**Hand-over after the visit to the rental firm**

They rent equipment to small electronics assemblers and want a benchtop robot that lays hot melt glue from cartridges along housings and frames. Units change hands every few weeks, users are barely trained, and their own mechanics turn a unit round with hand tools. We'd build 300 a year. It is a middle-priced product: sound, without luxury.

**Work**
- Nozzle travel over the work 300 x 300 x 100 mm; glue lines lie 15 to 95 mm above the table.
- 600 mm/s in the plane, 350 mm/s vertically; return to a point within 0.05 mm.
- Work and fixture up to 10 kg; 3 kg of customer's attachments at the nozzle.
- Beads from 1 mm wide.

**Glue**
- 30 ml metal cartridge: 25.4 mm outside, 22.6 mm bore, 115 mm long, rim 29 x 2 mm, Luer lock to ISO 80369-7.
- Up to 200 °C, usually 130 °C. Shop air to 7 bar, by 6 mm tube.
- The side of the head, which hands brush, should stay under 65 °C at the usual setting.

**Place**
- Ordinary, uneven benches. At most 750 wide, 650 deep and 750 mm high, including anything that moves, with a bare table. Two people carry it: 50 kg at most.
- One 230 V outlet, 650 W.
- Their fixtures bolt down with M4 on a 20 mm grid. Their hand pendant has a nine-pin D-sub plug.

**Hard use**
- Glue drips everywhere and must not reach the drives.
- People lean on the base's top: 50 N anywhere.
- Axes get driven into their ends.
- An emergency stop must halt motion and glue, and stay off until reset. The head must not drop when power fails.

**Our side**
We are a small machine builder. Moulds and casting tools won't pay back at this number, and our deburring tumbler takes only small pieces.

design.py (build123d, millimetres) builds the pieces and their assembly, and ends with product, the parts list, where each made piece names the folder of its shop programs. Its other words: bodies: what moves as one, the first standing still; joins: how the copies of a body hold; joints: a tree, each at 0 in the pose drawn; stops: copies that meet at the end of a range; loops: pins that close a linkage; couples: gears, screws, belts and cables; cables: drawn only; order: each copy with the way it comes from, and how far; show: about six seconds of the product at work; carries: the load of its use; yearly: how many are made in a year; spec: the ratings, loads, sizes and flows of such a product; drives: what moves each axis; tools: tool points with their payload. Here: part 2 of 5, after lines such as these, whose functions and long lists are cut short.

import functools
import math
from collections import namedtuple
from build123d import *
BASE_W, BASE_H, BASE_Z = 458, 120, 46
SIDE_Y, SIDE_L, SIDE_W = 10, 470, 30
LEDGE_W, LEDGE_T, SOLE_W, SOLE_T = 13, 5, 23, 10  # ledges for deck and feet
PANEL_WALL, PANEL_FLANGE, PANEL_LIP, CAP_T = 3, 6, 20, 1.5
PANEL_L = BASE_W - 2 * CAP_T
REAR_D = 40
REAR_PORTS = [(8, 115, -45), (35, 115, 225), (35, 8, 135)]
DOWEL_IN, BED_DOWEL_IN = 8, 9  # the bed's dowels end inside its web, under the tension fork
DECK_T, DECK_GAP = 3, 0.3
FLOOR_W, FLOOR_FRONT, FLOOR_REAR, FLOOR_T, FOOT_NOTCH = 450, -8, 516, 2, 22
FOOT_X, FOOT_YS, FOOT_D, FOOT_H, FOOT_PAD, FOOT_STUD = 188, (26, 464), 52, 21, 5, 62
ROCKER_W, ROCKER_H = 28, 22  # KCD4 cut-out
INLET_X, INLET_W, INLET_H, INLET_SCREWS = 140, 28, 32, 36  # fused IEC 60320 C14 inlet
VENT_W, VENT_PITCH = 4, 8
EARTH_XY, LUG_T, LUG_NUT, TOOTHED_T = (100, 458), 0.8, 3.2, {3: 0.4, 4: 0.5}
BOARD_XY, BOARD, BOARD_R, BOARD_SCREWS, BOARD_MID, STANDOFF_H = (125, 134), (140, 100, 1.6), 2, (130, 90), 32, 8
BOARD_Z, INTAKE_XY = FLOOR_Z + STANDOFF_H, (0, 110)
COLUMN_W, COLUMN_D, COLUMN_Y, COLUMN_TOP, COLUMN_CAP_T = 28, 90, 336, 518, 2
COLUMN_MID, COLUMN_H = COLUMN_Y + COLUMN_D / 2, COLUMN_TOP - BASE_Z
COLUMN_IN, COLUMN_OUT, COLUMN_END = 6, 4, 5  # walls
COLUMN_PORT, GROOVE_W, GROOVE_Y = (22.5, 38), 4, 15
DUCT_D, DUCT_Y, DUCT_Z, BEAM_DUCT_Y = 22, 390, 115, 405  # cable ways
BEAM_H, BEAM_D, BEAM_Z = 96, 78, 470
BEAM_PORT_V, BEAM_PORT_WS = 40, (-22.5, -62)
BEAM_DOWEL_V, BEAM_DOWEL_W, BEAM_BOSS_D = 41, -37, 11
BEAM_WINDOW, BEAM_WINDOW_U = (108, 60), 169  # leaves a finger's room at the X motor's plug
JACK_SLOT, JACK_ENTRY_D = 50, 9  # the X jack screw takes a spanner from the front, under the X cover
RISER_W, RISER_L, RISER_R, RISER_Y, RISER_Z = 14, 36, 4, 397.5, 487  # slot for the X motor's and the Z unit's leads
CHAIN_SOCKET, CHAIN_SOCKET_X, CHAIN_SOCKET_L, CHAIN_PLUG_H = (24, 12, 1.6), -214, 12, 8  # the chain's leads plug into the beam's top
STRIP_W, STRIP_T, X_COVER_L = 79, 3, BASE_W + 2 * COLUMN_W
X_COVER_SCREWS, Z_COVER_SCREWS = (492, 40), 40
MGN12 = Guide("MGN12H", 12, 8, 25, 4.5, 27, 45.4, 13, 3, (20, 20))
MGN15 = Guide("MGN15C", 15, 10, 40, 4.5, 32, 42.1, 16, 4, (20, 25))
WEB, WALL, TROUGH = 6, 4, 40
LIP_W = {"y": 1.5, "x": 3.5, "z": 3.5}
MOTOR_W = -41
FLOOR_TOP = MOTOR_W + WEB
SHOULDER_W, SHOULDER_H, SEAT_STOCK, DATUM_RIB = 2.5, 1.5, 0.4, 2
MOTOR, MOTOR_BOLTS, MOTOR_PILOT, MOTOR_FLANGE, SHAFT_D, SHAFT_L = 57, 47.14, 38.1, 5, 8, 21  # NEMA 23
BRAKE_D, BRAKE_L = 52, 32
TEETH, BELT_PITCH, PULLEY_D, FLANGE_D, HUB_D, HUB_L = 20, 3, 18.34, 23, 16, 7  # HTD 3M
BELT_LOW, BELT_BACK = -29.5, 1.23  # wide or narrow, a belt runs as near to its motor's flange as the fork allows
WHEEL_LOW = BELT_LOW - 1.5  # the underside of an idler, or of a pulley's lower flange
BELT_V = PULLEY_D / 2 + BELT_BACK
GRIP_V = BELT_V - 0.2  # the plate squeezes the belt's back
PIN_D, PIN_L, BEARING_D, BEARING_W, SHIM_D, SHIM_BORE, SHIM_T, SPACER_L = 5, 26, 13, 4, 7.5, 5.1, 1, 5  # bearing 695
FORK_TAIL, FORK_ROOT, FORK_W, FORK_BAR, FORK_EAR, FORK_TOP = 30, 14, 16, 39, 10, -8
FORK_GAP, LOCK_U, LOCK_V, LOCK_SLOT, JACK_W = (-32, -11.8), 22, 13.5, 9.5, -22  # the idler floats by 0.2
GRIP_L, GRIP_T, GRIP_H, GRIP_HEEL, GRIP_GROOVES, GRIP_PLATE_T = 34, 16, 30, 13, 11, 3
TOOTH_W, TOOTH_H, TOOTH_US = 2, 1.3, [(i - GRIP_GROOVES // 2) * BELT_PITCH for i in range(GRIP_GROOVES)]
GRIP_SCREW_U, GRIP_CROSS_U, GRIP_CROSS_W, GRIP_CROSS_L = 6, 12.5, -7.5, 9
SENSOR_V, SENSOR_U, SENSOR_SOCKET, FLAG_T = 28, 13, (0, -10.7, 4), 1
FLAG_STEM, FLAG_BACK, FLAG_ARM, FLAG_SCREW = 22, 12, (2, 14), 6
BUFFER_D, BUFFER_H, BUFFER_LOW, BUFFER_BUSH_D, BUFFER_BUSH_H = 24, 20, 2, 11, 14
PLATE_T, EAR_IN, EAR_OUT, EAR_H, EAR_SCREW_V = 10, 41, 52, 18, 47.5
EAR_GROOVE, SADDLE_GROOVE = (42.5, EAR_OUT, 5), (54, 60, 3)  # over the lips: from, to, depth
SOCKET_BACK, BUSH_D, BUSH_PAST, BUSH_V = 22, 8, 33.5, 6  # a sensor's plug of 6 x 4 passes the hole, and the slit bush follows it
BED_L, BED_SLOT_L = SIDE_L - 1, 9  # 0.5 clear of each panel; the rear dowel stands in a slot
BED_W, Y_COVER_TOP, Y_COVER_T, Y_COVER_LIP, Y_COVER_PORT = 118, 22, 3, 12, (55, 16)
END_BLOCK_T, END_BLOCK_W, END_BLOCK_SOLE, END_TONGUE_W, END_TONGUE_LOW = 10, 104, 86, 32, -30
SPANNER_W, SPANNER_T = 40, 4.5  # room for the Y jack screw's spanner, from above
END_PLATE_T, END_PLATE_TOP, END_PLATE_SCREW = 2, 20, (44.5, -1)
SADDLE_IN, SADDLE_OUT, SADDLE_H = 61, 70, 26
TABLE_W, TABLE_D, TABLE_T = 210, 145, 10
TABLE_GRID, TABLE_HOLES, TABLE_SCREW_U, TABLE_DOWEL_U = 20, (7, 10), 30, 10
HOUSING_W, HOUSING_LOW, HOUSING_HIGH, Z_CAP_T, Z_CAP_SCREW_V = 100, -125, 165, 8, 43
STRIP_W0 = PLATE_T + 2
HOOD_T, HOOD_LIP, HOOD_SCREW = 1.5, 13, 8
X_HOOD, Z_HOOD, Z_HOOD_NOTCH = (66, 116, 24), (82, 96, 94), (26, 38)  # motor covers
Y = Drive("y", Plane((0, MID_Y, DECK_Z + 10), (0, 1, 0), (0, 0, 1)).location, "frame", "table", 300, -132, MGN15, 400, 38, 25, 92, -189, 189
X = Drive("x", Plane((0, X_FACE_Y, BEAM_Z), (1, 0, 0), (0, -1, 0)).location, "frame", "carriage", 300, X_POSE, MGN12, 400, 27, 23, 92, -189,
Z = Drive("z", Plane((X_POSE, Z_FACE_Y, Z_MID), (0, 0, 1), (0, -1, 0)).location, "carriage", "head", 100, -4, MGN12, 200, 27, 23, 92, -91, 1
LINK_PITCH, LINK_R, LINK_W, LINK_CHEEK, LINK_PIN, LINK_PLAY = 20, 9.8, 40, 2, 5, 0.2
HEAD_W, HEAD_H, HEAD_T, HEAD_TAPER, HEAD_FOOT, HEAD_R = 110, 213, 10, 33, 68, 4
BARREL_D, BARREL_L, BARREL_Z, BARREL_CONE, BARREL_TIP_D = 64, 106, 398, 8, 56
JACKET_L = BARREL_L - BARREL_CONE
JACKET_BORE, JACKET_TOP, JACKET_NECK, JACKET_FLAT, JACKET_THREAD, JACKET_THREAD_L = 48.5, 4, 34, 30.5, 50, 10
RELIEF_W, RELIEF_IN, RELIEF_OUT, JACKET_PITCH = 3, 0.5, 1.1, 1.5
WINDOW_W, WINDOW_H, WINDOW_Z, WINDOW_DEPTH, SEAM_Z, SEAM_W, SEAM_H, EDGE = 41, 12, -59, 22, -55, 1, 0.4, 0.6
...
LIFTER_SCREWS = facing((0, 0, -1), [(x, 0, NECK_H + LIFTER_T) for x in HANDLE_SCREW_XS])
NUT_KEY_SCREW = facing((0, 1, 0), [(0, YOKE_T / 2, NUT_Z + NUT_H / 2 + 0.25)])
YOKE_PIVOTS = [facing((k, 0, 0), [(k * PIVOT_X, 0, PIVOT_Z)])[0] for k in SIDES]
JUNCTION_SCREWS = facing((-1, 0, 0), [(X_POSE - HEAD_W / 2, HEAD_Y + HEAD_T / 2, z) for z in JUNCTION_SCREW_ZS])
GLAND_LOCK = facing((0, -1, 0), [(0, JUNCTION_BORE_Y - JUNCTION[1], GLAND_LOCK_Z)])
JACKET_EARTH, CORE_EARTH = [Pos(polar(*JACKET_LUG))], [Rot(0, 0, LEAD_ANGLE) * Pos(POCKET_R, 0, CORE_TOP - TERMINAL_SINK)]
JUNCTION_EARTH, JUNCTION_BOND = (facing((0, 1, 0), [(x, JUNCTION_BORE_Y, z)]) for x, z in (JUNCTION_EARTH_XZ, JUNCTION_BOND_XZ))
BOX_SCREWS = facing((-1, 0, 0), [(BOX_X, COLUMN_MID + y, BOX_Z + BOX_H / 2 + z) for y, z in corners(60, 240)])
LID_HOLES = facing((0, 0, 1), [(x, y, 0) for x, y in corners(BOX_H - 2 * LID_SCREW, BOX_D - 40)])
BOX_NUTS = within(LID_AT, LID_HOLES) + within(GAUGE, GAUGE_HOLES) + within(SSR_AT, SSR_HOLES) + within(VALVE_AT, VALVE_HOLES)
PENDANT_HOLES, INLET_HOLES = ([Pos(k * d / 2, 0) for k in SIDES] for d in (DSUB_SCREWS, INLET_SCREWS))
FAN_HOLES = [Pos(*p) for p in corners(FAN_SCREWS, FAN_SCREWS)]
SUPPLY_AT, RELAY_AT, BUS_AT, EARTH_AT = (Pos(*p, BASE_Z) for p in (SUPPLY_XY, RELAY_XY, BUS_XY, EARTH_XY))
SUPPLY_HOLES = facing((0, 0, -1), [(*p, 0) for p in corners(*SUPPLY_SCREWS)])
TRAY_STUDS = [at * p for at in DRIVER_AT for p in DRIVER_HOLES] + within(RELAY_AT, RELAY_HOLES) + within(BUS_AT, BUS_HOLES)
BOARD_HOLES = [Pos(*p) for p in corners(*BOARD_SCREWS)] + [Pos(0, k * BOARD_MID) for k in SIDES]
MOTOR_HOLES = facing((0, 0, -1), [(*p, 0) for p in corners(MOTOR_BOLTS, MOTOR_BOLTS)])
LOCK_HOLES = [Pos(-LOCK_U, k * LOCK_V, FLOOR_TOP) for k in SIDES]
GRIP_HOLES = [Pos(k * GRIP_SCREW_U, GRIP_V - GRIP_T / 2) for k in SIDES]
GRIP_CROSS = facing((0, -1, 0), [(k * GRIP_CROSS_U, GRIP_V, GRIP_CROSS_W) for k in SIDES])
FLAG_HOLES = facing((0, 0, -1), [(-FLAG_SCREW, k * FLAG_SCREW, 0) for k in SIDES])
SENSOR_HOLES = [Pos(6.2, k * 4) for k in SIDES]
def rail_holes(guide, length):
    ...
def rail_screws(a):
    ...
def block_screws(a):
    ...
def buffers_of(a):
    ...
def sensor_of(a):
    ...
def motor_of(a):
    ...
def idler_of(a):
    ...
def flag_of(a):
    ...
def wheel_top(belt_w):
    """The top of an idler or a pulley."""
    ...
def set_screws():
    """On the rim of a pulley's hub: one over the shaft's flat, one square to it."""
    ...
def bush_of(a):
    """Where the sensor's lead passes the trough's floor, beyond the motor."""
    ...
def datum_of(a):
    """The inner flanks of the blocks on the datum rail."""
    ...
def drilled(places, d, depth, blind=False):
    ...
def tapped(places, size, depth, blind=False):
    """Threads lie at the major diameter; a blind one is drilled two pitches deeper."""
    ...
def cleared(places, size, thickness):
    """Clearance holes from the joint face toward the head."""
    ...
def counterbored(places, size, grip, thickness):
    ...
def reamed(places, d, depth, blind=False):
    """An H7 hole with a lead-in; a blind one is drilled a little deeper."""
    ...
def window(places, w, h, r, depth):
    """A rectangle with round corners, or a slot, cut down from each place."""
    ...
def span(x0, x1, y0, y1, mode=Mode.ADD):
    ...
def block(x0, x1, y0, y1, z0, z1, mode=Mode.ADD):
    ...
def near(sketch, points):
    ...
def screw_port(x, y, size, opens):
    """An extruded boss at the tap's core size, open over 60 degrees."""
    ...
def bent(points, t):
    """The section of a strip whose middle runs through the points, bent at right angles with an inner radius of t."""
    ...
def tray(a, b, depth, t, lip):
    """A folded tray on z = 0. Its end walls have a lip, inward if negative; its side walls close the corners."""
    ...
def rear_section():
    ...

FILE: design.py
def make_rear_panel():
    at = REAR_AT
    with BuildPart() as p:
        extrude(rear_section(), PANEL_L / 2, both=True)
        window(own(at, [INLET]), INLET_W, INLET_H, 2.5, PANEL_WALL)
        tapped(own(at, within(INLET, INLET_HOLES)), 3, PANEL_WALL)
        for i, length in enumerate((54, 52, 46, 30)):
            window(own(at, [FAN_AT * Pos(x * VENT_PITCH, 0) for x in {i, -i}]), VENT_W, length, VENT_W / 2, PANEL_WALL)
        drilled(own(at, within(FAN_AT, FAN_HOLES)), CLEARANCE[4], PANEL_WALL)
        tapped(own(at, BRACKET_REAR), 4, PANEL_FLANGE)
        tapped(own(at, FLOOR_REAR_SCREWS), 4, PANEL_FLANGE)
        tapped(own(at, REAR_CAP_SCREWS), 3, 8)
    return p.part


def make_rear_cap():
    with BuildPart() as p:
        with BuildSketch() as s:
            span(0, REAR_D, 0, BASE_H)
            fillet(s.vertices().group_by(Axis.X)[-1], 3)
            with Locations(*[port[:2] for port in REAR_PORTS]):
                Circle(CLEARANCE[3] / 2, mode=CUT)
        extrude(amount=CAP_T)
    return p.part


def make_floor():
    at = FLOOR_AT
    with BuildPart() as p:
        with BuildSketch():
            with Locations((0, (FLOOR_FRONT + FLOOR_REAR) / 2)):
                RectangleRounded(FLOOR_W, FLOOR_REAR - FLOOR_FRONT, 4)
            with Locations(INTAKE_XY), GridLocations(VENT_PITCH, 55, 9, 2):
                SlotOverall(45, VENT_W, rotation=90, mode=CUT)
            with Locations(*[(k * FLOOR_W / 2, y) for k in SIDES for y in FOOT_YS]):  # clear of the feet's lock nuts
                SlotCenterToCenter(FLOOR_W - 2 * FOOT_X, FOOT_NOTCH, mode=CUT)
        extrude(amount=FLOOR_T)
        cleared(own(at, FLOOR_SCREWS + within(SUPPLY_AT, SUPPLY_HOLES)), 4, FLOOR_T)
        drilled(own(at, TRAY_STUDS), 3, FLOOR_T)
        drilled(own(at, raised(within(BOARD_AT, BOARD_HOLES), FLOOR_T - STANDOFF_H)), CLINCH_HOLE, FLOOR_T)
        drilled(own(at, [EARTH_AT]), 4, FLOOR_T)
    return p.part


def make_deck():
    with BuildPart() as p:
        with BuildSketch():
            RectangleRounded(DECK_W - 2 * DECK_GAP, SIDE_L - 2 * DECK_GAP, 1)
        extrude(amount=DECK_T)
        with Locations(*raised(DECK_HOLES, DECK_T)):
            CounterSinkHole(CLEARANCE[3] / 2, 3.4, DECK_T, 90)
    return p.part


# ================================================================ Bridge
def column_section(k):
    with BuildSketch(mode=Mode.PRIVATE) as s:
        span(0, k * COLUMN_W, -COLUMN_D / 2, COLUMN_D / 2)
        fillet(s.vertices(), 2)
        span(k * COLUMN_IN, k * (COLUMN_W - COLUMN_OUT), COLUMN_END - COLUMN_D / 2, COLUMN_D / 2 - COLUMN_END, CUT)
        with Locations(*[(x, j * GROOVE_Y) for x in (0, k * COLUMN_W) for j in SIDES]):
            RectangleRounded(2, GROOVE_W, 0.5, mode=CUT)
        for j in SIDES:
            screw_port(k * COLUMN_PORT[0], j * COLUMN_PORT[1], 3, -j * (90 + 30 * k))
    return s.sketch


def column(k):
    at = COLUMN_AT[k]
    with BuildPart() as p:
        extrude(column_section(k), COLUMN_H, dir=(0, 0, 1))
        bolts = own(at, COLUMN_BOLTS[k] + BEAM_SCREWS[k])
        cleared(bolts, 6, COLUMN_IN)
        drilled(raised(bolts, COLUMN_W), COUNTERBORE[6], COLUMN_OUT)
        reamed(flipped(own(at, COLUMN_DOWELS[k] + BEAM_DOWELS[k])), 6 + EASY, COLUMN_IN)
        drilled(flipped(own(at, DUCT[k])), DUCT_D, COLUMN_IN)
        tapped(own(at, [s for s in within(X_COVER_AT, X_COVER_HOLES) if k * s.position.X > 0]), 4, COLUMN_END)
        tapped(own(at, COLUMN_CAP_SCREWS[k]), 3, 8)
        if k > 0:
            drilled(own(at, [BEAM_DUCT]), DUCT_D, COLUMN_IN)
        else:
            jack = own(at, within(X.frame * Pos(-BASE_W / 2, 0, 0), JACK_HOLE))
            cleared(jack, 4, COLUMN_IN)
            drilled(raised(jack, COLUMN_W), JACK_ENTRY_D, COLUMN_OUT)
            window(facing((0, -1, 0), [(-COLUMN_IN - 0.3 - SPANNER_T / 2, -COLUMN_D / 2, BEAM_Z - BASE_Z)]), SPANNER_T, JACK_SLOT, SPANNER_T / 2, COLUMN_END)
            window(own(at, [COLUMN_RISER]), RISER_W, RISER_L, RISER_R, COLUMN_IN)
            tapped(own(at, BOX_SCREWS), 4, COLUMN_OUT)
            drilled(raised(own(at, [BOX_DUCT]), -BOX_T), BOX_DUCT_D + 4, COLUMN_OUT)
    return p.part


def make_column_right():
    return column(1)


def make_column_left():
    return column(-1)


def make_column_cap():
    with BuildPart() as p:
        with BuildSketch():
            RectangleRounded(COLUMN_W, COLUMN_D, 2)
            with Locations(*[(COLUMN_PORT[0] - COLUMN_W / 2, j * COLUMN_PORT[1]) for j in SIDES]):
                Circle(CLEARANCE[3] / 2, mode=CUT)
        extrude(amount=COLUMN_CAP_T)
    return p.part


# ================================================================ Axis profiles
def axis_section(a, stock=0):
    """A channel with two rail seats over the belt's trough, and a shoulder for the datum rail; stock lies on the seats."""
    half, seat = {"y": BED_W, "x": BEAM_H, "z": HOUSING_W}[a.name] / 2, -a.guide.height
    edge, lip = a.rail_v + a.guide.rail_w / 2, LIP_W[a.name]
    with BuildSketch(mode=Mode.PRIVATE) as s:
        span(-half, half, MOTOR_W, lip)
        span(WALL - half, half - WALL, seat, lip, CUT)
        span(WALL - half, half - WALL, FLOOR_TOP, seat - WEB, CUT)
        span(-TROUGH / 2, TROUGH / 2, seat - WEB, seat, CUT)
        if a is Y:
            for k in SIDES:
                span(k * half, k * (half + LEDGE_W), -10 - DECK_T - LEDGE_T, -10 - DECK_T)
        if a is X:
            span(-half, half, -BEAM_D, MOTOR_W)
            span(WALL - half, half - WALL, WALL - BEAM_D, MOTOR_W, CUT)
        fillet(s.vertices().group_by(Axis.Y)[-1], 1.5)
        fillet([v for v in s.vertices() if v.Y < lip - 2], 0.5)
        span(-edge - SHOULDER_W, -edge, seat, seat + SHOULDER_H)
        if a is X:
            for k in SIDES:
                screw_port(k * BEAM_PORT_V, BEAM_PORT_WS[0], 6, -90 - 45 * k)
                screw_port(k * BEAM_PORT_V, BEAM_PORT_WS[1], 6, 90 + 90 * k)
                with Locations((k * BEAM_DOWEL_V, BEAM_DOWEL_W)):
                    Circle(BEAM_BOSS_D / 2)
        if stock:
            span(-edge, -TROUGH / 2 - 0.5, seat, seat + stock)
            span(TROUGH / 2 + 0.5, edge + SHOULDER_W, seat, seat + stock)
            span(-edge, stock - edge, seat, seat + SHOULDER_H)
    return Plane.YZ * s.sketch


def axis_profile(a, low, high):
    """The cut length, with the holes for rails, buffers, sensor, motor and tension fork."""
    extrude(Pos(low, 0, 0) * axis_section(a), high - low, dir=(1, 0, 0))
    tapped(rail_screws(a) + within(sensor_of(a), SENSOR_HOLES), 3, WEB)
    tapped(buffers_of(a), 6, WEB)
    tapped(within(idler_of(a), LOCK_HOLES) + within(motor_of(a), MOTOR_HOLES), 4, WEB)
    drilled(raised([motor_of(a)], WEB), MOTOR_PILOT, WEB)
    drilled([bush_of(a)], BUSH_D, WEB)


def make_y_bed():
    with BuildPart() as p:
        axis_profile(Y, -BED_L / 2, BED_L / 2)
        tapped(own(Y.frame, BED_SCREWS), 5, WEB)
        front, rear = flipped(own(Y.frame, BED_DOWELS))
        reamed([front], 6 + EASY, WEB)
        window([rear], 6 + EASY, BED_SLOT_L, (6 + EASY) / 2, WEB)
        tapped(own(Y.frame, [at * h for at in Y_END_AT for h in END_BLOCK_HOLES]), 4, WEB)
        tapped(own(Y.frame, [s for s in DECK_SCREWS if abs(s.position.X) < DECK_X]), 3, LEDGE_T)
    return p.part


def make_beam():
    with BuildPart() as p:
        axis_profile(X, -BASE_W / 2, BASE_W / 2)
        tapped(own(X.frame, BEAM_SCREWS[1] + BEAM_SCREWS[-1]), 6, 16)
        reamed(own(X.frame, BEAM_DOWELS[1] + BEAM_DOWELS[-1]), 6 + TIGHT, DOWEL_IN, blind=True)
        window(facing((0, 0, -1), [(BEAM_WINDOW_U, 0, -BEAM_D)]), *BEAM_WINDOW, 4, WALL)
        tapped(own(X.frame, X_HOOD_SCREWS + CHAIN_FOOT_SCREWS), 3, WALL)
        window(own(X.frame, [CHAIN_SOCKET_AT]), *CHAIN_SOCKET, WALL)
    return p.part


def make_z_housing():
    with BuildPart() as p:
        axis_profile(Z, HOUSING_LOW, HOUSING_HIGH)
        screws = own(Z.frame, within(CARRIAGE_AT["x"], HOUSING_SCREWS))
        cleared(screws, 4, WEB)
        drilled(raised(screws, -MGN12.height - MOTOR_W), 7.5, WEB)
        reamed(flipped(own(Z.frame, within(CARRIAGE_AT["x"], EAR_DOWELS))), 4 + EASY, WEB)
        tapped(own(Z.frame, Z_HOOD_SCREWS), 3, WEB)
        tapped(own(Z.frame, within(Z_TOP_AT, Z_CAP_HOLES) + within(Z_LOW_AT, Z_CAP_HOLES)), 3, 9, blind=True)
    return p.part


def z_cap(jack):
    with BuildPart() as p:
        with BuildSketch(Plane.YZ) as s:
            span(-HOUSING_W / 2, HOUSING_W / 2, MOTOR_W, STRIP_W0)
            fillet(s.vertices().group_by(Axis.Y)[-1], 5)
        extrude(amount=Z_CAP_T)
        cleared(Z_CAP_HOLES, 3, Z_CAP_T)
        tapped([Pos(Z_CAP_T / 2, k * Z_COVER_SCREWS / 2, STRIP_W0) for k in SIDES], 3, 7, blind=True)
        if jack:
            counterbored(raised(JACK_HOLE, -Z_CAP_T), 4, 3.5, Z_CAP_T)
    return p.part


def make_z_top_cap():
    return z_cap(False)


def make_z_bottom_cap():
    return z_cap(True)


def strip_section():
    with BuildSketch(mode=Mode.PRIVATE) as s:
        span(-STRIP_W / 2, STRIP_W / 2, 0, STRIP_T)
        fillet(s.vertices().group_by(Axis.Y)[-1], 2.4)
        fillet(s.vertices().group_by(Axis.Y)[0], 0.4)
    return Plane.YZ * s.sketch


def make_x_cover():
    with BuildPart() as p:
        extrude(strip_section(), X_COVER_L / 2, both=True)
        cleared(X_COVER_HOLES, 4, STRIP_T)
    return p.part


def make_z_cover():
    with BuildPart() as p:
        extrude(strip_section(), Z_COVER_L / 2, both=True)
        cleared(Z_COVER_HOLES, 3, STRIP_T)
    return p.part


def y_cover_section():
    with BuildSketch(mode=Mode.PRIVATE) as s:
        span(-BED_W / 2, BED_W / 2, Y_COVER_LIP, Y_COVER_TOP)
        span(Y_COVER_T - BED_W / 2, BED_W / 2 - Y_COVER_T, Y_COVER_LIP, Y_COVER_TOP - Y_COVER_T, CUT)
        fillet(s.vertices().group_by(Axis.Y)[-1], 2)
        for k in SIDES:
            screw_port(k * Y_COVER_PORT[0], Y_COVER_PORT[1], 3, -90 - 60 * k)
    return Plane.YZ * s.sketch


def make_y_cover():
    with BuildPart() as p:
        extrude(y_cover_section(), BED_L / 2, both=True)
        tapped(own(Y.frame, [at * h for at in Y_END_AT for h in Y_COVER_HOLES]), 3, 8)
    return p.part


def make_y_end_block():
    seat, sole, half, tongue = -MGN15.height, END_BLOCK_SOLE / 2, END_BLOCK_W / 2, END_TONGUE_W / 2
    right = [(tongue, END_TONGUE_LOW), (tongue, seat), (sole, seat), (half, seat + half - sole), (half, PLATE_T)]
    with BuildPart() as p:
        with BuildSketch(Plane.YZ) as s:
            Polygon(*right, *[(-v, w) for v, w in right[::-1]], align=None)
            fillet(near(s, [(k * tongue, w) for k in SIDES for w in (seat, END_TONGUE_LOW)]), 3.5)
        extrude(amount=END_BLOCK_T)
        counterbored(END_BLOCK_HOLES, 4, 19, PLATE_T - seat)
        block(0, SPANNER_T, -SPANNER_W / 2, SPANNER_W / 2, END_TONGUE_LOW, PLATE_T, CUT)
        cleared(raised(JACK_HOLE, -END_BLOCK_T), 4, END_BLOCK_T)
        tapped(END_PLATE_HOLES, 4, END_BLOCK_T)
    return p.part


def make_y_end_plate():
    with BuildPart() as p:
        with BuildSketch(Plane.YZ) as s:
            span(-BED_W / 2, BED_W / 2, -9.8, END_PLATE_TOP)
            fillet(s.vertices(), 1)
        extrude(amount=-END_PLATE_T)
        cleared(END_PLATE_HOLES, 4, END_PLATE_T)
        cleared(Y_COVER_HOLES, 3, END_PLATE_T)
    return p.part


# ================================================================ Carriages
def carriage_section(a, inner, outer, height, groove, stock=0):
    """A U round the cover strip, with a rib that bears on the datum rail's blocks; stock lies on its underside, its rib and its ears."""
    with BuildSketch(mode=Mode.PRIVATE) as s:
        span(-outer, outer, 0, height + stock)
        span(-inner, inner, PLATE_T, height + stock, CUT)
        fillet(s.vertices().group_by(Axis.Y)[0], 4)
        fillet(near(s, [(k * inner, PLATE_T) for k in SIDES]), 0.5)
        if stock:
            span(4 - outer, outer - 4, -stock, 0)
        span(datum_of(a) - stock, datum_of(a) + DATUM_RIB, -DATUM_RIB, 0)
        for k in SIDES:
            span(k * groove[0], k * groove[1], -stock, groove[2], CUT)
    return Plane.YZ * s.sketch


def carriage_plate(a, *sizes):
    extrude(carriage_section(a, *sizes), a.carriage_l / 2, both=True)
    counterbored(block_screws(a), 3, 5, PLATE_T)
    counterbored(GRIP_HOLES, 4, 5.5, PLATE_T)
    tapped(within(flag_of(a), FLAG_HOLES), 3, PLATE_T)


def make_saddle():
    with BuildPart() as p:
        carriage_plate(Y, SADDLE_IN, SADDLE_OUT, SADDLE_H, SADDLE_GROOVE)
        tapped(TABLE_SCREWS, 4, 9, blind=True)
        reamed(TABLE_DOWELS, 4 + TIGHT, 7, blind=True)
    return p.part


def make_carriage():  # serves X and Z
    with BuildPart() as p:
        carriage_plate(X, EAR_IN, EAR_OUT, EAR_H, EAR_GROOVE)
        tapped(HOUSING_SCREWS + HEAD_SCREWS, 4, 9, blind=True)
        reamed(EAR_DOWELS, 4 + TIGHT, 7, blind=True)
    return p.part


def make_table():
    with BuildPart() as p:
        with BuildSketch():
            RectangleRounded(TABLE_D, TABLE_W, 2)
        extrude(amount=TABLE_T)
        with Locations((0, 0, TABLE_T)), GridLocations(TABLE_GRID, TABLE_GRID, *TABLE_HOLES):
            Hole(2)
        counterbored(raised(TABLE_SCREWS, -SADDLE_H), 4, 5.5, TABLE_T)
        reamed(flipped(raised(TABLE_DOWELS, -SADDLE_H)), 4 + EASY, 6, blind=True)
    return p.part


def make_tension_fork():
    with BuildPart() as p:
        with BuildSketch(Plane.XY.offset(FLOOR_TOP)):
            span(-FORK_TAIL, 0, -FORK_W / 2, FORK_W / 2)
            Circle(FORK_W / 2)
        extrude(amount=FORK_TOP - FLOOR_TOP)
        with BuildSketch(Plane.XY.offset(FLOOR_TOP)) as s:
            span(-FORK_TAIL, -FORK_ROOT, -FORK_BAR / 2, FORK_BAR / 2)
            span(-FORK_TAIL, 0, -FORK_W / 2, FORK_W / 2)
            fillet([v for v in s.vertices() if abs(v.X + FORK_ROOT) < 0.01 and abs(v.Y) < FORK_W], 4.5)
        extrude(amount=FORK_EAR)
        block(-FORK_ROOT, FORK_W, -FORK_W, FORK_W, *FORK_GAP, CUT)
        window(raised(LOCK_HOLES, FORK_EAR), LOCK_SLOT, CLEARANCE[4], CLEARANCE[4] / 2, FORK_EAR)
        reamed([Pos(0, 0, FORK_TOP)], PIN_D + PIN_TIGHT, FORK_TOP - FLOOR_TOP)
        tapped(within(Pos(-FORK_TAIL, 0, 0), JACK_HOLE), 4, FORK_TAIL - FORK_ROOT)
    return p.part


def make_idler_spacer():
    with BuildPart() as p:
        Cylinder(SHIM_D / 2, SPACER_L, align=UP)
        Hole(SHIM_BORE / 2)
    return p.part


def make_belt_grip():
    with BuildPart() as p:
        block(-GRIP_L / 2, GRIP_L / 2, GRIP_V - GRIP_T, GRIP_V, -GRIP_H, 0)
        block(-GRIP_L / 2, GRIP_L / 2, BELT_V - BELT_BACK, GRIP_V, -GRIP_H, -GRIP_HEEL, CUT)
        window(facing((0, 1, 0), [(u, BELT_V - BELT_BACK, -GRIP_H) for u in TOOTH_US]), TOOTH_W, 2 * (GRIP_H - GRIP_HEEL), TOOTH_W / 2, TOOTH_H)
        tapped(GRIP_HOLES, 4, 8.5, blind=True)
        counterbored(GRIP_CROSS, 3, GRIP_CROSS_L, GRIP_T)
    return p.part


def make_grip_plate():
    with BuildPart() as p:
        with BuildSketch(Plane.XZ.offset(-GRIP_V)) as s:
            span(-GRIP_L / 2, GRIP_L / 2, -GRIP_H, -2)
            fillet(s.vertices(), 1.5)
        extrude(amount=-GRIP_PLATE_T)
        tapped(GRIP_CROSS, 3, GRIP_PLATE_T)
    return p.part


def make_home_flag():
    with BuildPart() as p:
        with BuildSketch() as s:
            span(-FLAG_BACK, FLAG_ARM[1], -FLAG_STEM / 2, FLAG_STEM / 2)
            span(*FLAG_ARM, 0, SENSOR_V + 1)
            fillet(s.vertices(), 1)
        extrude(amount=-FLAG_T)
        cleared(FLAG_HOLES, 3, FLAG_T)
    return p.part


def make_x_motor_cover():
    with BuildPart() as p:
        tray(*X_HOOD, HOOD_T, HOOD_LIP)
        cleared(own(X_HOOD_AT, X_HOOD_SCREWS), 3, HOOD_T)
        window([Pos(i * VENT_PITCH, 0, HOOD_T) for i in range(-2, 3)], VENT_W, 80, VENT_W / 2, HOOD_T)
    return p.part

def make_z_motor_cover():
    a, b, depth = Z_HOOD
    with BuildPart() as p:
        tray(a, b, depth, HOOD_T, HOOD_LIP)
        cleared(own(Z_HOOD_AT, Z_HOOD_SCREWS), 3, HOOD_T)
        drilled(own(Z_HOOD_AT, CHAIN_HEAD_SCREWS), CLINCH_HOLE, HOOD_T)
        window([Pos(i * VENT_PITCH, 0, HOOD_T) for i in range(-3, 4)], VENT_W, 64, VENT_W / 2, HOOD_T)
        notch, wide = Z_HOOD_NOTCH
        z = (Z_HOOD_AT.inverse() * CHAIN_HEAD_AT).position.Z
        block(a / 2 - notch, a / 2, b / 2 - notch, b / 2, z - wide / 2, z + wide / 2, CUT)
    return p.part


# ================================================================ Head
def make_head_plate():
    right = [(HEAD_FOOT / 2, -HEAD_H), (HEAD_W / 2, HEAD_TAPER - HEAD_H), (HEAD_W / 2, 0)]
    with BuildPart() as p:
        with BuildSketch() as s:
            Polygon(*right, *[(-x, y) for x, y in right[::-1]], align=None)
            fillet(s.vertices(), HEAD_R)
        extrude(amount=HEAD_T)
        counterbored(own(HEAD_AT, within(CARRIAGE_AT["z"], HEAD_SCREWS)), 4, 5.5, HEAD_T)
        reamed(flipped(own(HEAD_AT, within(CARRIAGE_AT["z"], EAR_DOWELS))), 4 + EASY, 6, blind=True)
        for screw, grip in zip(raised(own(HEAD_AT, within(BARREL_AT, BARREL_SCREWS)), BREAK_T), BARREL_GRIPS):
            counterbored([screw], 5, grip, HEAD_T)
        reamed(flipped(raised(own(HEAD_AT, within(BARREL_AT, BARREL_DOWELS)), BREAK_T)), 4 + EASY, 6.5, blind=True)
        tapped(own(HEAD_AT, YOKE_STOP), 4, HEAD_T)
        tapped(own(HEAD_AT, within(BARREL_AT, GUARD_SCREWS + ATTACHMENT_THREADS)), 4, 6, blind=True)
        tapped(own(HEAD_AT, JUNCTION_SCREWS), 3, 8, blind=True)
    return p.part


def make_heat_break():
    with BuildPart() as p:
        with BuildSketch():
            RectangleRounded(BREAK_W, BREAK_L, 3)
        extrude(amount=BREAK_T)
        cleared(own(BREAK_AT, within(BARREL_AT, BARREL_SCREWS)), 5, BREAK_T)
        cleared(own(BREAK_AT, within(BARREL_AT, BARREL_DOWELS)), 4, BREAK_T)
    return p.part


def revolved(outline):
    with BuildSketch(Plane.XZ, mode=Mode.PRIVATE) as s:
        Polygon(*outline, align=None)
    revolve(s.sketch, Axis.Z)


THREAD_TOP, FLAT_END = JACKET_THREAD_L - JACKET_L, sum(BARREL_SCREW_ZS) / 2 - BREAK_L / 2 - 1
ROD_AT = [Pos(polar(POCKET_R, a, CORE_TOP)) for a in ROD_ANGLES]
PROBE_AT, FUSE_AT = (Pos(polar(POCKET_R, a, CORE_TOP)) for a in (PROBE_ANGLE, FUSE_ANGLE))
LEAD_AT, BOND_AT = Pos(polar(LEAD_R, LEAD_ANGLE)) * Rot(0, 0, LEAD_ANGLE + 90), Pos(polar(*BOND_HOLE))


def jacket_outline():
    r, bore, thread, seam, relief = BARREL_D / 2, JACKET_BORE / 2, JACKET_THREAD / 2, BARREL_D / 2 - SEAM_H, JACKET_THREAD / 2 + RELIEF_IN
    outside = [(r - EDGE, 0), (r, -EDGE), (r, SEAM_Z + SEAM_W / 2), (seam, SEAM_Z + SEAM_W / 2), (seam, SEAM_Z - SEAM_W / 2), (r, SEAM_Z - SEAM_W / 2), (r, -JACKET_L)]
    socket = [(relief, -JACKET_L), (thread, RELIEF_IN - JACKET_L), (thread, THREAD_TOP), (relief, THREAD_TOP), (relief, THREAD_TOP + RELIEF_W)]
    return [*outside, *socket, (bore, THREAD_TOP + RELIEF_W), (bore, -JACKET_TOP), (JACKET_NECK / 2, -JACKET_TOP), (JACKET_NECK / 2, 0)]


def make_jacket():
    r = BARREL_D / 2
    with BuildPart() as p:
        revolved(jacket_outline())
        window(facing((0, -1, 0), [(0, -r, WINDOW_Z)]), WINDOW_W, WINDOW_H, WINDOW_H / 2, WINDOW_DEPTH)
        block(-r, r, JACKET_FLAT, r, FLAT_END, 0, CUT)
        tapped(BARREL_SCREWS + YOKE_PIVOTS, 5, 9)
        drilled(raised(YOKE_PIVOTS, PIVOT_SINK), 6, PIVOT_SINK)
        drilled(raised(YOKE_PIVOTS, PIVOT_SINK + 1), 10, 1)
        reamed(BARREL_DOWELS, 4 + TIGHT, BARREL_DOWEL_IN, blind=True)
        tapped([LEAD_AT], GLAND_THREAD, LEAD_TAPPED)
        drilled([LEAD_AT], GLAND_THREAD - PITCH[GLAND_THREAD], LEAD_WAY)
        tapped(JACKET_EARTH, 4, 6, blind=True)
        drilled([BOND_AT], BOND_D, JACKET_TOP)
    return p.part


def end_cap_outline():
    r, thread, seat, top = BARREL_D / 2, JACKET_THREAD / 2, SEAT_D / 2, THREAD_TOP - 1
    spigot = [(thread - RELIEF_OUT, -JACKET_L), (thread - RELIEF_OUT, RELIEF_W - JACKET_L), (thread, RELIEF_W - JACKET_L), (thread, top - 1), (thread - 1, top)]
    inside = [(seat + LEAD_IN, top), (seat, top - LEAD_IN), (seat, SEAT_TOP), (END_CAP_HOLE / 2, SEAT_TOP - seat + END_CAP_HOLE / 2), (END_CAP_HOLE / 2, -BARREL_L)]
    return [(BARREL_TIP_D / 2, -BARREL_L), (r, -JACKET_L - 0.5), (r, -JACKET_L), *spigot, *inside]


def make_end_cap():
    with BuildPart() as p:
        revolved(end_cap_outline())
        drilled(facing((0, 0, -1), [(0, k * SPANNER_R, -BARREL_L) for k in SIDES]), 3.5, 3, blind=True)  # for a pin spanner
    return p.part


def core_outline():
    r, bore, neck, collar, cone, minor = CORE_D / 2, CORE_BORE / 2, NECK_D / 2, COLLAR_D / 2, CORE_CONE_D / 2, (NOZZLE_THREAD - PITCH[NOZZLE_THREAD]) / 2
    outside = [(neck - LEAD_IN, NECK_H), (neck, NECK_H - LEAD_IN), (neck, CORE_TOP), (r, CORE_TOP), (r, CORE_LOW), (cone, CORE_LOW), (collar, CORE_LOW - cone + collar), (collar, COLLAR_Z + 1), (collar - 1, COLLAR_Z)]
    socket = [(NOZZLE_THREAD / 2, COLLAR_Z), (NOZZLE_THREAD / 2, CORE_THREAD_TOP), (minor, CORE_THREAD_TOP)]
    return [*outside, *socket, (minor, CORE_FLOOR - (bore - minor) * TAPER), (bore, CORE_FLOOR), (bore, NECK_H - LEAD_IN), (bore + LEAD_IN, NECK_H)]


def make_heater_core():
    with BuildPart() as p:
        revolved(core_outline())
        block(0, NECK_D, -NOTCH_W / 2, NOTCH_W / 2, NECK_H - NOTCH_H, NECK_H, CUT)
        reamed(ROD_AT, ROD_D, ROD_L, blind=True)
        drilled([PROBE_AT], PROBE_D + 0.1, PROBE_L, blind=True)
        drilled([FUSE_AT], FUSE_D + 0.2, FUSE_L, blind=True)
        window([Rot(0, 0, LEAD_ANGLE) * Pos(TERMINAL_R + TERMINAL_W / 2, 0, CORE_TOP)], 2 * TERMINAL_W, TERMINAL_W, TERMINAL_W / 2, TERMINAL_SINK)
        tapped(CORE_EARTH, 3, 6, blind=True)
        drilled(facing((0, 1, 0), [(0, CORE_D / 2, BARREL_SCREW_ZS[1])]), KEY_D, KEY_L, blind=True)  # the lower barrel screw holds the core against the nozzle's spanner
    return p.part


def top_ring_outline():
    """Only its foot touches the core, and keeps rods, probe and fuse in their pockets; the wave spring bears on its flange."""
    bore, r, fit, spigot, flange = TOP_RING[0] / 2, TOP_RING[1] / 2, (NECK_D + NECK_PLAY) / 2, (JACKET_NECK - RING_PLAY) / 2, -JACKET_TOP - WAVE_FITTED
    outside = [(r, CORE_TOP), (r, flange - TOP_FLANGE_T), (WAVE_D / 2, flange - TOP_FLANGE_T), (WAVE_D / 2, flange), (spigot, flange), (spigot, -LEAD_IN), (spigot - LEAD_IN, 0)]
    return [(fit + LEAD_IN, CORE_TOP), *outside, (bore, 0), (bore, CORE_TOP + TOP_FOOT_H + bore - fit), (fit, CORE_TOP + TOP_FOOT_H), (fit, CORE_TOP + LEAD_IN)]


def make_top_ring():
    with BuildPart() as p:
        revolved(top_ring_outline())
    return p.part


def bottom_ring_outline():
    bore, r, cone, seat = LOW_RING[0] / 2, LOW_RING[1] / 2, CORE_CONE_D / 2, SEAT_D / 2
    outside = [(seat - SEAT_TOP + LOW_RING_Z, LOW_RING_Z), (r, SEAT_TOP - seat + r), (r, LOW_RING_TOP)]
    return [(bore, LOW_RING_Z), *outside, (cone - CORE_LOW + LOW_RING_TOP, LOW_RING_TOP), (bore, CORE_LOW - cone + bore)]


def make_bottom_ring():
    with BuildPart() as p:
        revolved(bottom_ring_outline())
    return p.part


def nozzle_outline():
    thread, flat, corner, neck, mouth, socket = NOZZLE_THREAD / 2, NOZZLE_AF / 2, NOZZLE_AF / math.sqrt(3), NOZZLE_NECK / 2, NOZZLE_MOUTH / 2, NOZZLE_SOCKET / 2
    cone = [(0, -NOZZLE_L), (NOZZLE_TIP / 2, -NOZZLE_L), (corner, -NOZZLE_HEX + (corner - flat) * (NOZZLE_L - NOZZLE_HEX) / (flat - NOZZLE_TIP / 2))]
    funnel = [(mouth, NOZZLE_TOP), (mouth, NOZZLE_FUNNEL), (socket, NOZZLE_FUNNEL - (mouth - socket) / TAPER), (socket, SEAT_Z), (0, SEAT_Z)]
    return [*cone, (corner, 0), (neck, 0), (neck, NOZZLE_RELIEF), (thread, NOZZLE_RELIEF), (thread, NOZZLE_TOP + neck - thread), (neck, NOZZLE_TOP), *funnel]


def make_nozzle():
    top = [Pos(0, 0, NOZZLE_TOP)]
    with BuildPart() as p:
        revolved(nozzle_outline())
        hexagon(NOZZLE_AF, -NOZZLE_L, NOZZLE_TOP, Mode.INTERSECT)
        drilled(top, NOZZLE_BORE, NOZZLE_TOP - BORE_END, blind=True)
        drilled(top, ORIFICE, NOZZLE_TOP + NOZZLE_L)
    return p.part


def adapter_outline():
    (lugs, lug_t), neck, corner, spout, bore = LUER_LUGS, LUER_NECK / 2, ADAPTER_AF / math.sqrt(3), SPOUT_D / 2, ADAPTER_BORE / 2
    (low, high), (root, tip_side, top_side), (pilot, deep) = ADAPTER_HEX, SPOUT_GROOVE, ADAPTER_PILOT
    groove = [(spout, tip_side), (root / 2, tip_side), (root / 2, top_side), (spout, top_side)]
    outside = [(spout - 0.3, -ADAPTER_L), (spout, 0.3 - ADAPTER_L), *groove, (spout, low), (corner, low), (corner, high), (neck, high), (neck, -lug_t), (lugs / 2, -lug_t), (lugs / 2, 0)]
    cone = [(LUER_MOUTH / 2, 0), ((LUER_MOUTH - LUER_TAPER * LUER_L) / 2, -LUER_L), (pilot / 2, -LUER_L), (pilot / 2, -deep), (bore, -deep)]
    return [(bore, -ADAPTER_L), *outside, *cone]


def make_luer_adapter():  # screwed to each cartridge before it is loaded, and drawn out with it
    with BuildPart() as p:
        revolved(adapter_outline())
        hexagon(ADAPTER_AF, -ADAPTER_L, 0, Mode.INTERSECT)
        for k in SIDES:
            block(-ADAPTER_AF, ADAPTER_AF, k * LUER_FLATS / 2, k * ADAPTER_AF, -1 - LUER_LUGS[1], 0, CUT)
    return p.part


def make_lifter():
    with BuildPart() as p:
        with BuildSketch() as s:
            Circle(COLLAR_D / 2)
            span(0, LIFTER_EAR, -LIFTER_EAR_W / 2, LIFTER_EAR_W / 2)
            fillet(s.vertices().group_by(Axis.X)[-1], 1.5)
            fillet([v for v in s.vertices() if abs(math.hypot(v.X, v.Y) - COLLAR_D / 2) < 0.01 and v.X > 0], 3.5)
        extrude(amount=LIFTER_T)
        with BuildSketch() as s:  # a key in the core's notch
            span(CORE_BORE / 2 - 3, LIFTER_EAR, -LIFTER_EAR_W / 2, LIFTER_EAR_W / 2)
            fillet(s.vertices().group_by(Axis.X)[-1], 1.5)
        extrude(amount=-LIFTER_KEY)
        Hole(CORE_BORE / 2)
        cleared(own(Pos(0, 0, NECK_H), LIFTER_SCREWS), 3, LIFTER_T + LIFTER_KEY)
    return p.part


def make_lifter_handle():
    with BuildPart() as p:
        with BuildSketch():
            with Locations(((HANDLE_IN + LIFTER_EAR) / 2, 0)):
                RectangleRounded(LIFTER_EAR - HANDLE_IN, LIFTER_EAR_W, 2)
        extrude(amount=HANDLE_H)
        tapped(own(Pos(0, 0, NECK_H + LIFTER_T), LIFTER_SCREWS), 3, 9, blind=True)
    return p.part


def cap_outline():
    plug, r, stem, top = CAP_PLUG_D / 2, CAP_D / 2, STEM_D / 2, CAP_H + STEM_H
    groove = [(plug, GROOVE[1]), (GROOVE[0] / 2, GROOVE[1]), (GROOVE[0] / 2, GROOVE[2]), (plug, GROOVE[2])]
    outside = [(r, CAP_WASHER_T), (r, CAP_H - EDGE), (r - EDGE, CAP_H), (stem, CAP_H), (stem, top - EDGE), (stem - EDGE, top)]
    return [(0, -PLUG_L), (plug - EDGE, -PLUG_L), (plug, 2 * EDGE - PLUG_L), *groove, (plug, CAP_WASHER_T), *outside, (DIMPLE_D / 2, top), (0, top - DIMPLE_D / 2)]


def make_pressure_cap():
    with BuildPart() as p:
        revolved(cap_outline())
        drilled(facing((0, 0, -1), [(0, 0, -PLUG_L)]), AIR_D, PLUG_L + AIR_END, blind=True)
        port = own(CAP_AT, [CAP_FITTING])
        drilled(raised(port, 1), 10, 1)
        tapped(port, 5, 6)
        drilled(port, 5 - PITCH[5], CAP_D / 2 - 1, blind=True)
    return p.part


def make_cap_washer():
    with BuildPart() as p:
        rod(CAP_D, 0, CAP_WASHER_T)
        Hole(CAP_WASHER_BORE / 2)
    return p.part


def make_yoke():
    pad = BARREL_D / 2 + 0.2
    right = [(YOKE_IN / 2, YOKE_TOP - YOKE_BAR), (YOKE_IN / 2, YOKE_PAD_TOP + 3), (pad, YOKE_PAD_TOP), (pad, YOKE_LOW), (YOKE_W / 2, YOKE_LOW), (YOKE_W / 2, YOKE_TOP)]
    with BuildPart() as p:
        with BuildSketch(Plane.XZ) as s:
            Polygon(*right, *[(-x, z) for x, z in right[::-1]], align=None)
            fillet(near(s, [(k * YOKE_IN / 2, YOKE_TOP - YOKE_BAR) for k in SIDES]), YOKE_R + 0.5)
            fillet(near(s, [(k * YOKE_IN / 2, YOKE_PAD_TOP + 3) for k in SIDES]), 5)
        extrude(amount=YOKE_T / 2, both=True)
        drilled(flipped([Pos(0, 0, YOKE_TOP - YOKE_BAR)]), NUT_ROOM_D, NUT_ROOM_TOP - YOKE_TOP + YOKE_BAR)
        drilled([Pos(0, 0, YOKE_TOP)], STUD_HOLE, YOKE_TOP - NUT_ROOM_TOP)
        tapped(NUT_KEY_SCREW, 3, YOKE_T / 2)
        seats = raised(YOKE_PIVOTS, PIVOT_L - 0.1)
        drilled(flipped(seats), 10.5, YOKE_W / 2 - PIVOT_X - PIVOT_L + 0.1)
        drilled(seats, 6.1, PIVOT_L)
    return p.part


def nut_outline():
    return [(3, 0), (DISC_D / 2 - LEAD_IN, 0), (DISC_D / 2, LEAD_IN), (DISC_D / 2, NUT_H - LEAD_IN), (DISC_D / 2 - LEAD_IN, NUT_H), (3, NUT_H)]


def make_yoke_nut():  # a set screw's tip in its side keeps it in and against turning, and lets it rise until the springs are flat
    with BuildPart() as p:
        revolved(nut_outline())
        drilled(facing((0, 1, 0), [(0, DISC_D / 2, NUT_H / 2)]), *NUT_KEY, blind=True)
    return p.part


def make_guard():  # open above and below; its plain front bears the burn warning
    x, back = (GUARD_W - GUARD_T) / 2, JACKET_FLAT + BREAK_T - GUARD_T / 2
    with BuildPart() as p:
        extrude(Pos(0, 0, GUARD_LOW) * bent([(-x, back - 3), (-x, -x), (x, -x), (x, back - 3)], GUARD_T), GUARD_TOP - GUARD_LOW, dir=(0, 0, 1))
        for reach, low, high in (GUARD_EAR, GUARD_TAB):
            for k in SIDES:
                extrude(Pos(0, 0, low) * bent([(k * x, 0), (k * x, back), (k * reach, back)], GUARD_T), high - low, dir=(0, 0, 1))
        block(-GUARD_W, GUARD_W, 10 - GUARD_W / 2, GUARD_W, GUARD_SIDE, 0, CUT)
        for k in SIDES:
            window(facing((k, 0, 0), [(k * GUARD_W / 2, i * VENT_PITCH, (GUARD_LOW + GUARD_SIDE) / 2) for i in range(-3, 4)]), VENT_W, 60, VENT_W / 2, GUARD_T)
        cleared(GUARD_SCREWS, 4, GUARD_T)
    return p.part


def make_junction_block():
    w, d, h = JUNCTION
    with BuildPart() as p:
        with BuildSketch() as s:
            span(-w / 2, w / 2, JUNCTION_BORE_Y - d, JUNCTION_BORE_Y)
        extrude(amount=h)
        tapped([Pos(0, 0, h)], PLUG_D, 12)
        drilled([Pos(0, 0, h)], PLUG_D - PITCH[PLUG_D], h - GLAND_L - 2, blind=True)
        tapped(facing((0, 0, -1), [(0, 0, 0)]), GLAND_THREAD, GLAND_L + 2)
        counterbored(own(JUNCTION_AT, JUNCTION_SCREWS), 3, w - 3.5, w)
        tapped(GLAND_LOCK, 3, d - JUNCTION_BORE_Y - GLAND_THREAD / 2 + 1)
        tapped(JUNCTION_EARTH, 4, 6, blind=True)
        drilled(JUNCTION_BOND, BOND_D, JUNCTION_BORE_Y)
    return p.part


# ================================================================ Side box
def make_side_box():
    at = BOX_AT
    with BuildPart() as p:
        tray(BOX_H, BOX_D, BOX_W - BOX_T, BOX_T, -BOX_LIP)
        window(own(at, [HEAT_SWITCH]), ROCKER_W, ROCKER_H, 1, BOX_T)
        window(own(at, [PID]), PID_CUTOUT, PID_CUTOUT, 0.5, BOX_T)
        drilled(own(at, [GAUGE]), GAUGE_D + 1, BOX_T)
        drilled(own(at, [REGULATOR]), REGULATOR_D + 0.5, BOX_T)
        drilled(own(at, [BOX_SOCKET]), PLUG_D + 0.2, BOX_T)
        drilled(own(at, [AIR_OUT, AIR_IN]), FITTING_D + 0.2, BOX_T)
        drilled(own(at, [BOX_DUCT]), BOX_DUCT_D, BOX_T)
        drilled(own(at, [BOX_EARTH]), 4, BOX_T)
        cleared(own(at, BOX_SCREWS), 4, BOX_T)
        drilled(own(at, BOX_NUTS), CLINCH_HOLE, BOX_T)
    return p.part


def make_box_lid():
    with BuildPart() as p:
        with BuildSketch():
            RectangleRounded(BOX_H, BOX_D, 1)
            with GridLocations(150, 0, 2, 1), GridLocations(VENT_PITCH, 0, 5, 1):
                SlotOverall(70, 2.5, rotation=90, mode=CUT)
        extrude(amount=BOX_T)
        cleared(LID_HOLES, 3, BOX_T)
        drilled(own(LID_AT, [LID_EARTH]), 4, BOX_T)
    return p.part


def make_control_board():
    with BuildPart() as p:
        with BuildSketch():
            RectangleRounded(*BOARD[:2], BOARD_R)
            with Locations(*BOARD_HOLES):
                Circle(1.6, mode=CUT)
        extrude(amount=BOARD[2])
    return p.part


# ================================================================ Standard parts
def rod(d, z0, z1, x=0, y=0, mode=Mode.ADD):
    with Locations((x, y, (z0 + z1) / 2)):
        Cylinder(d / 2, abs(z1 - z0), mode=mode)


def hexagon(af, z0, z1, mode=Mode.ADD):
    with BuildSketch(Plane.XY.offset(z0), mode=Mode.PRIVATE) as s:
        RegularPolygon(af / 2, 6, major_radius=False)
    extrude(s.sketch, z1 - z0, mode=mode)


def shank(d, length):
    return [(0, -length), (0.38 * d, -length), (d / 2, 0.12 * d - length)]


@functools.cache
def cap_screw(d, length):
    head, key = {3: (5.5, 2.5), 4: (7, 3), 5: (8.5, 4), 6: (10, 5)}[d]
    with BuildPart() as p:
        revolved([*shank(d, length), (d / 2, 0), (head / 2, 0), (head / 2, 0.9 * d), (0.45 * head, d), (0, d)])
        hexagon(key, 0.45 * d, d, CUT)
    return p.part


@functools.cache
def button_screw(d, length):
    head, high, key = {3: (5.7, 1.65, 2), 4: (7.6, 2.2, 2.5)}[d]
    with BuildPart() as p:
        with BuildSketch(Plane.XZ):
            with BuildLine():
                Polyline((0.2 * head, high), (0, high), *shank(d, length), (d / 2, 0), (head / 2, 0), (head / 2, 0.15 * high))
                ThreePointArc((head / 2, 0.15 * high), (0.37 * head, 0.68 * high), (0.2 * head, high))
            make_face()
        revolve(axis=Axis.Z)
        hexagon(key, 0.4 * high, high, CUT)
    return p.part


@functools.cache
def flat_screw(d, length):
    with BuildPart() as p:
        revolved([*shank(d, length), (d / 2, -0.62 * d), (1.12 * d, 0), (0, 0)])
        hexagon(2, -1.3, 0, CUT)
    return p.part


@functools.cache
def hex_screw(d, af, high, length):
    with BuildPart() as p:
        revolved([*shank(d, length), (d / 2, 0), (af / 2, 0), (af / 2 + high / 2, high / 2), (af / 2, high), (0, high)])
        hexagon(af, -length, high, Mode.INTERSECT)
    return p.part


@functools.cache
def set_screw(d, length):
    with BuildPart() as p:
        revolved([*shank(d, length), (d / 2, 0), (0, 0)])
        hexagon(d / 2, -1.5, 0, CUT)
    return p.part


@functools.cache
def dowel(d, length):
    with BuildPart() as p:
        rod(d, 0, length)
        chamfer(p.edges().filter_by(GeomType.CIRCLE), d / 10)
    return p.part


@functools.cache
def nut(d, af, high):
    with BuildPart() as p:
        revolved([(d / 2, 0), (af / 2, 0), (af / 2 + high / 2, high / 2), (af / 2, high), (d / 2, high)])
        hexagon(af, 0, high, Mode.INTERSECT)
    return p.part


@functools.cache
def ring(bore, d, high):
    with BuildPart() as p:
        rod(d, 0, high)
        Hole(bore / 2)
    return p.part


def make_clinch_nut():
    with BuildPart() as p:
        rod(6.3, 0, 1.5)
        rod(4.2, -0.9, 0)
        Hole(1.5)
    return p.part


@functools.cache
def stud(d, length):
    with BuildPart() as p:
        revolved([(0, 0), (d / 2, 0), (d / 2, length - 0.12 * d), (0.38 * d, length), (0, length)])
    return p.part


def make_earth_lug():
    with BuildPart() as p:
        rod(8, 0, LUG_T)
        block(0, 9, -2, 2, 0, LUG_T)
        block(7, 15, -2, 2, 0, 4)
        Hole(2.15)
    return p.part


def make_core_lug():
    with BuildPart() as p:
        rod(5.5, 0, CORE_LUG_T)
        block(0, CORE_LUG[0], -1.5, 1.5, 0, CORE_LUG_T)
        rod(3, 0, CORE_LUG[2], CORE_LUG[0])
        Hole(1.6)
    return p.part


def toothed_washer(d):  # DIN 6798 A, pressed flat and without its teeth
    return ring(d + 0.2, 2 * d, TOOTHED_T[d])


def make_disc_spring():  # as it sits
    top = DISC_FITTED / 2
    with BuildPart() as p:
        revolved([(DISC_BORE / 2, top), (DISC_BORE / 2, top - DISC_T), (DISC_D / 2 - 0.5, -top), (DISC_D / 2, -top), (DISC_D / 2, DISC_T - top), (DISC_BORE / 2 + 0.5, top)])
    return p.part


def make_wave_spring():
    return ring(WAVE_BORE, WAVE_D, WAVE_FITTED)


def make_core_wrap():
    return ring(CORE_D, CORE_D + 2 * WRAP_T, WRAP_W)


def make_pivot_screw():
    with BuildPart() as p:
        revolved([*shank(5, 5), (2.5, 0), (2.98, 0), (2.98, PIVOT_L), (5, PIVOT_L), (5, PIVOT_L + 4), (4.5, PIVOT_L + 4.5), (0, PIVOT_L + 4.5)])
        hexagon(3, PIVOT_L + 2, PIVOT_L + 4.5, CUT)
    return p.part


# ================================================================ Bought drive parts
@functools.cache
def rail(guide, length):
    with BuildPart() as p:
        with BuildSketch(Plane.YZ) as s:
            span(-guide.rail_w / 2, guide.rail_w / 2, 0, guide.rail_h)
            chamfer(s.vertices(), 0.4)
            with Locations(*[(k * guide.rail_w / 2, guide.rail_h - 2.4) for k in SIDES]):
                Circle(1.2, mode=CUT)
        extrude(amount=length / 2, both=True)
        cleared(rail_holes(guide, length), 3, guide.rail_h)
        drilled(raised(rail_holes(guide, length), guide.rail_h), 6, guide.head)
    return p.part


@functools.cache
def guide_block(guide):
    top = guide.rail_h - guide.height
    with BuildPart() as p:
        with BuildSketch(Plane.YZ):
            span(-guide.block_w / 2, guide.block_w / 2, guide.clear - guide.height, 0)
            span(-guide.rail_w / 2 - 0.04, guide.rail_w / 2 + 0.04, -guide.height, top + 0.04, CUT)
            with Locations(*[(k * guide.rail_w / 2, top - 2.4) for k in SIDES]):
                Circle(1.16)
        extrude(amount=guide.block_l / 2, both=True)
        for k in SIDES:
            block(k * (guide.block_l / 2 - 6.5), k * guide.block_l / 2, -guide.block_w, guide.block_w, -0.5, 0, CUT)
        tapped([Pos(*c) for c in corners(*guide.holes)], 3, 4)
    return p.part


@functools.cache
def stator(length):
    with BuildPart() as p:
        with BuildSketch():
            RectangleRounded(MOTOR, MOTOR, 4)
        extrude(amount=-length)
        window([Pos(x, y, -MOTOR_FLANGE) for x, y in corners(MOTOR + 2, MOTOR + 2)], 22, 22, 5, length)
        rod(MOTOR_PILOT - 0.05, 0, 1.6)
        chamfer(p.edges().group_by(Axis.Z)[-1], LEAD_IN)
        block(MOTOR / 2, MOTOR / 2 + 6, -8, 8, -SOCKET_BACK - 6, -SOCKET_BACK + 6)
        rod(32, 10 - length, -10, mode=CUT)
        rod(SHAFT_D + 0.06, -length, 2, mode=CUT)
        drilled(flipped(MOTOR_HOLES), 5, MOTOR_FLANGE)
    return p.part


@functools.cache
def rotor(length, braked=False):
    with BuildPart() as p:
        rod(SHAFT_D, -length - 10 if braked else 2 - length, SHAFT_L)
        chamfer(p.edges().group_by(Axis.Z)[-1], LEAD_IN)
        rod(31.4, 10.05 - length, -10.05)
        block(SHAFT_D / 2 - 0.5, SHAFT_D, -SHAFT_D, SHAFT_D, 3, SHAFT_L, CUT)
        if braked:
            rod(40, -length - 10, -length - 6)
    return p.part


def make_brake():
    with BuildPart() as p:
        rod(BRAKE_D, -BRAKE_L, 0)
        block(BRAKE_D / 2 - 2, BRAKE_D / 2 + 8, -6, 6, -22, -10)
        rod(41, -10.2, -5.8, mode=CUT)
        rod(SHAFT_D + 1, -6, 0, mode=CUT)
    return p.part


def toothed_wheel(belt_w):
    low, top = WHEEL_LOW, wheel_top(belt_w)
    with BuildSketch(Plane.XY.offset(low), mode=Mode.PRIVATE) as s:
        Circle(PULLEY_D / 2)
        with PolarLocations(PULLEY_D / 2 - 0.3, TEETH):
            Circle(0.95, mode=CUT)
    extrude(s.sketch, top - low)
    rod(FLANGE_D, low, low + 1)
    rod(FLANGE_D, top - 1, top)
    return low, top


@functools.cache
def pulley(belt_w):
    with BuildPart() as p:
        low, top = toothed_wheel(belt_w)
        rod(HUB_D, low - HUB_L, low)
        reamed(flipped([Pos(0, 0, low - HUB_L)]), SHAFT_D + 0.02, top - low + HUB_L)
        tapped(set_screws(), 4, HUB_D / 2 - 3)
    return p.part


@functools.cache
def idler(belt_w):
    with BuildPart() as p:
        low, top = toothed_wheel(belt_w)
        rod(BEARING_D - 2, low, top, mode=CUT)
        reamed([Pos(0, 0, top), Pos(0, 0, low) * Rot(180, 0, 0)], BEARING_D - 0.012, BEARING_W)
    return p.part


def make_inner_ring():
    return ring(PIN_D, 7.6, BEARING_W)  # slides on the h8 pin, between shim and spacer


def make_outer_ring():
    return ring(7.7, BEARING_D, BEARING_W)


@functools.cache
def belt(length, belt_w):
    """About the motor's axis; the idler lies length toward -x. Its two ends butt in the middle of the grip, five teeth each; it is drawn closed"""
    r = PULLEY_D / 2 - 0.32
    runs = [(-i * BELT_PITCH, k * r) for i in range(length // BELT_PITCH + 1) for k in SIDES]
    bends = [Vector(*polar(r, 90 - 360 * i / TEETH)) for i in range(1, TEETH // 2)]
    with BuildPart() as p:
        with BuildSketch(Plane.XY.offset(BELT_LOW + belt_w)):
            with Locations((-length / 2, 0)):
                SlotCenterToCenter(length, 2 * BELT_V)
                SlotCenterToCenter(length, PULLEY_D, mode=CUT)
            with Locations(*runs, *bends, *[(-length - b.X, b.Y) for b in bends]):
                Circle(0.85)
        extrude(amount=-belt_w)
    return p.part


def make_home_sensor():
    with BuildPart() as p:
        block(-3, 9, -6.7, 6.7, 0, 2.5)
        block(-3, 3, -6.7, 6.7, 0, 22)
        block(-3, 3, -6.7, 3, 10, 18, CUT)
        block(-3, 3, SENSOR_SOCKET[1], -6.7, SENSOR_SOCKET[2] - 2.5, SENSOR_SOCKET[2] + 2.5)
        cleared(SENSOR_HOLES, 3, 2.5)
    return p.part


def make_buffer():
    return ring(BUFFER_BUSH_D, BUFFER_D, BUFFER_H - BUFFER_LOW)


def make_buffer_bush():
    return ring(CLEARANCE[6], BUFFER_BUSH_D, BUFFER_BUSH_H)


# ================================================================ Drag chain
def cheeks(sketch, inner):
    """A pair of side plates: the inner ones lie one thickness further in."""
    y = LINK_W / 2 - inner * (LINK_CHEEK + LINK_PLAY)
    for k in SIDES:
        extrude(Plane.XZ.offset(k * (y - LINK_CHEEK / 2)) * sketch, LINK_CHEEK / 2, both=True)


def pins(x, d, mode):
    inside = LINK_W / 2 - LINK_CHEEK - LINK_PLAY
    with Locations(*[Pos(x, k * (LINK_W / 2 + inside) / 2, 0) * Rot(90, 0, 0) for k in SIDES]):
        Cylinder(d / 2, LINK_W / 2 - inside, mode=mode)


def make_chain_link():
    with BuildSketch(mode=Mode.PRIVATE) as plate:
        Circle(LINK_R)
        span(0, 13, -LINK_R, LINK_R)
        with Locations((LINK_PITCH, 0)):
            Circle(LINK_R + 0.3, mode=CUT)
    with BuildPart() as p:
        cheeks(plate.sketch, True)
        cheeks(Pos(LINK_PITCH, 0) * Rot(0, 0, 180) * plate.sketch, False)
        for k in SIDES:
            block(7.3, 12.7, -LINK_W / 2, LINK_W / 2, k * LINK_R, k * (LINK_R - 2.3))
        pins(0, LINK_PIN, Mode.ADD)
        pins(LINK_PITCH, LINK_PIN + 2 * LINK_PLAY, CUT)
    return p.part
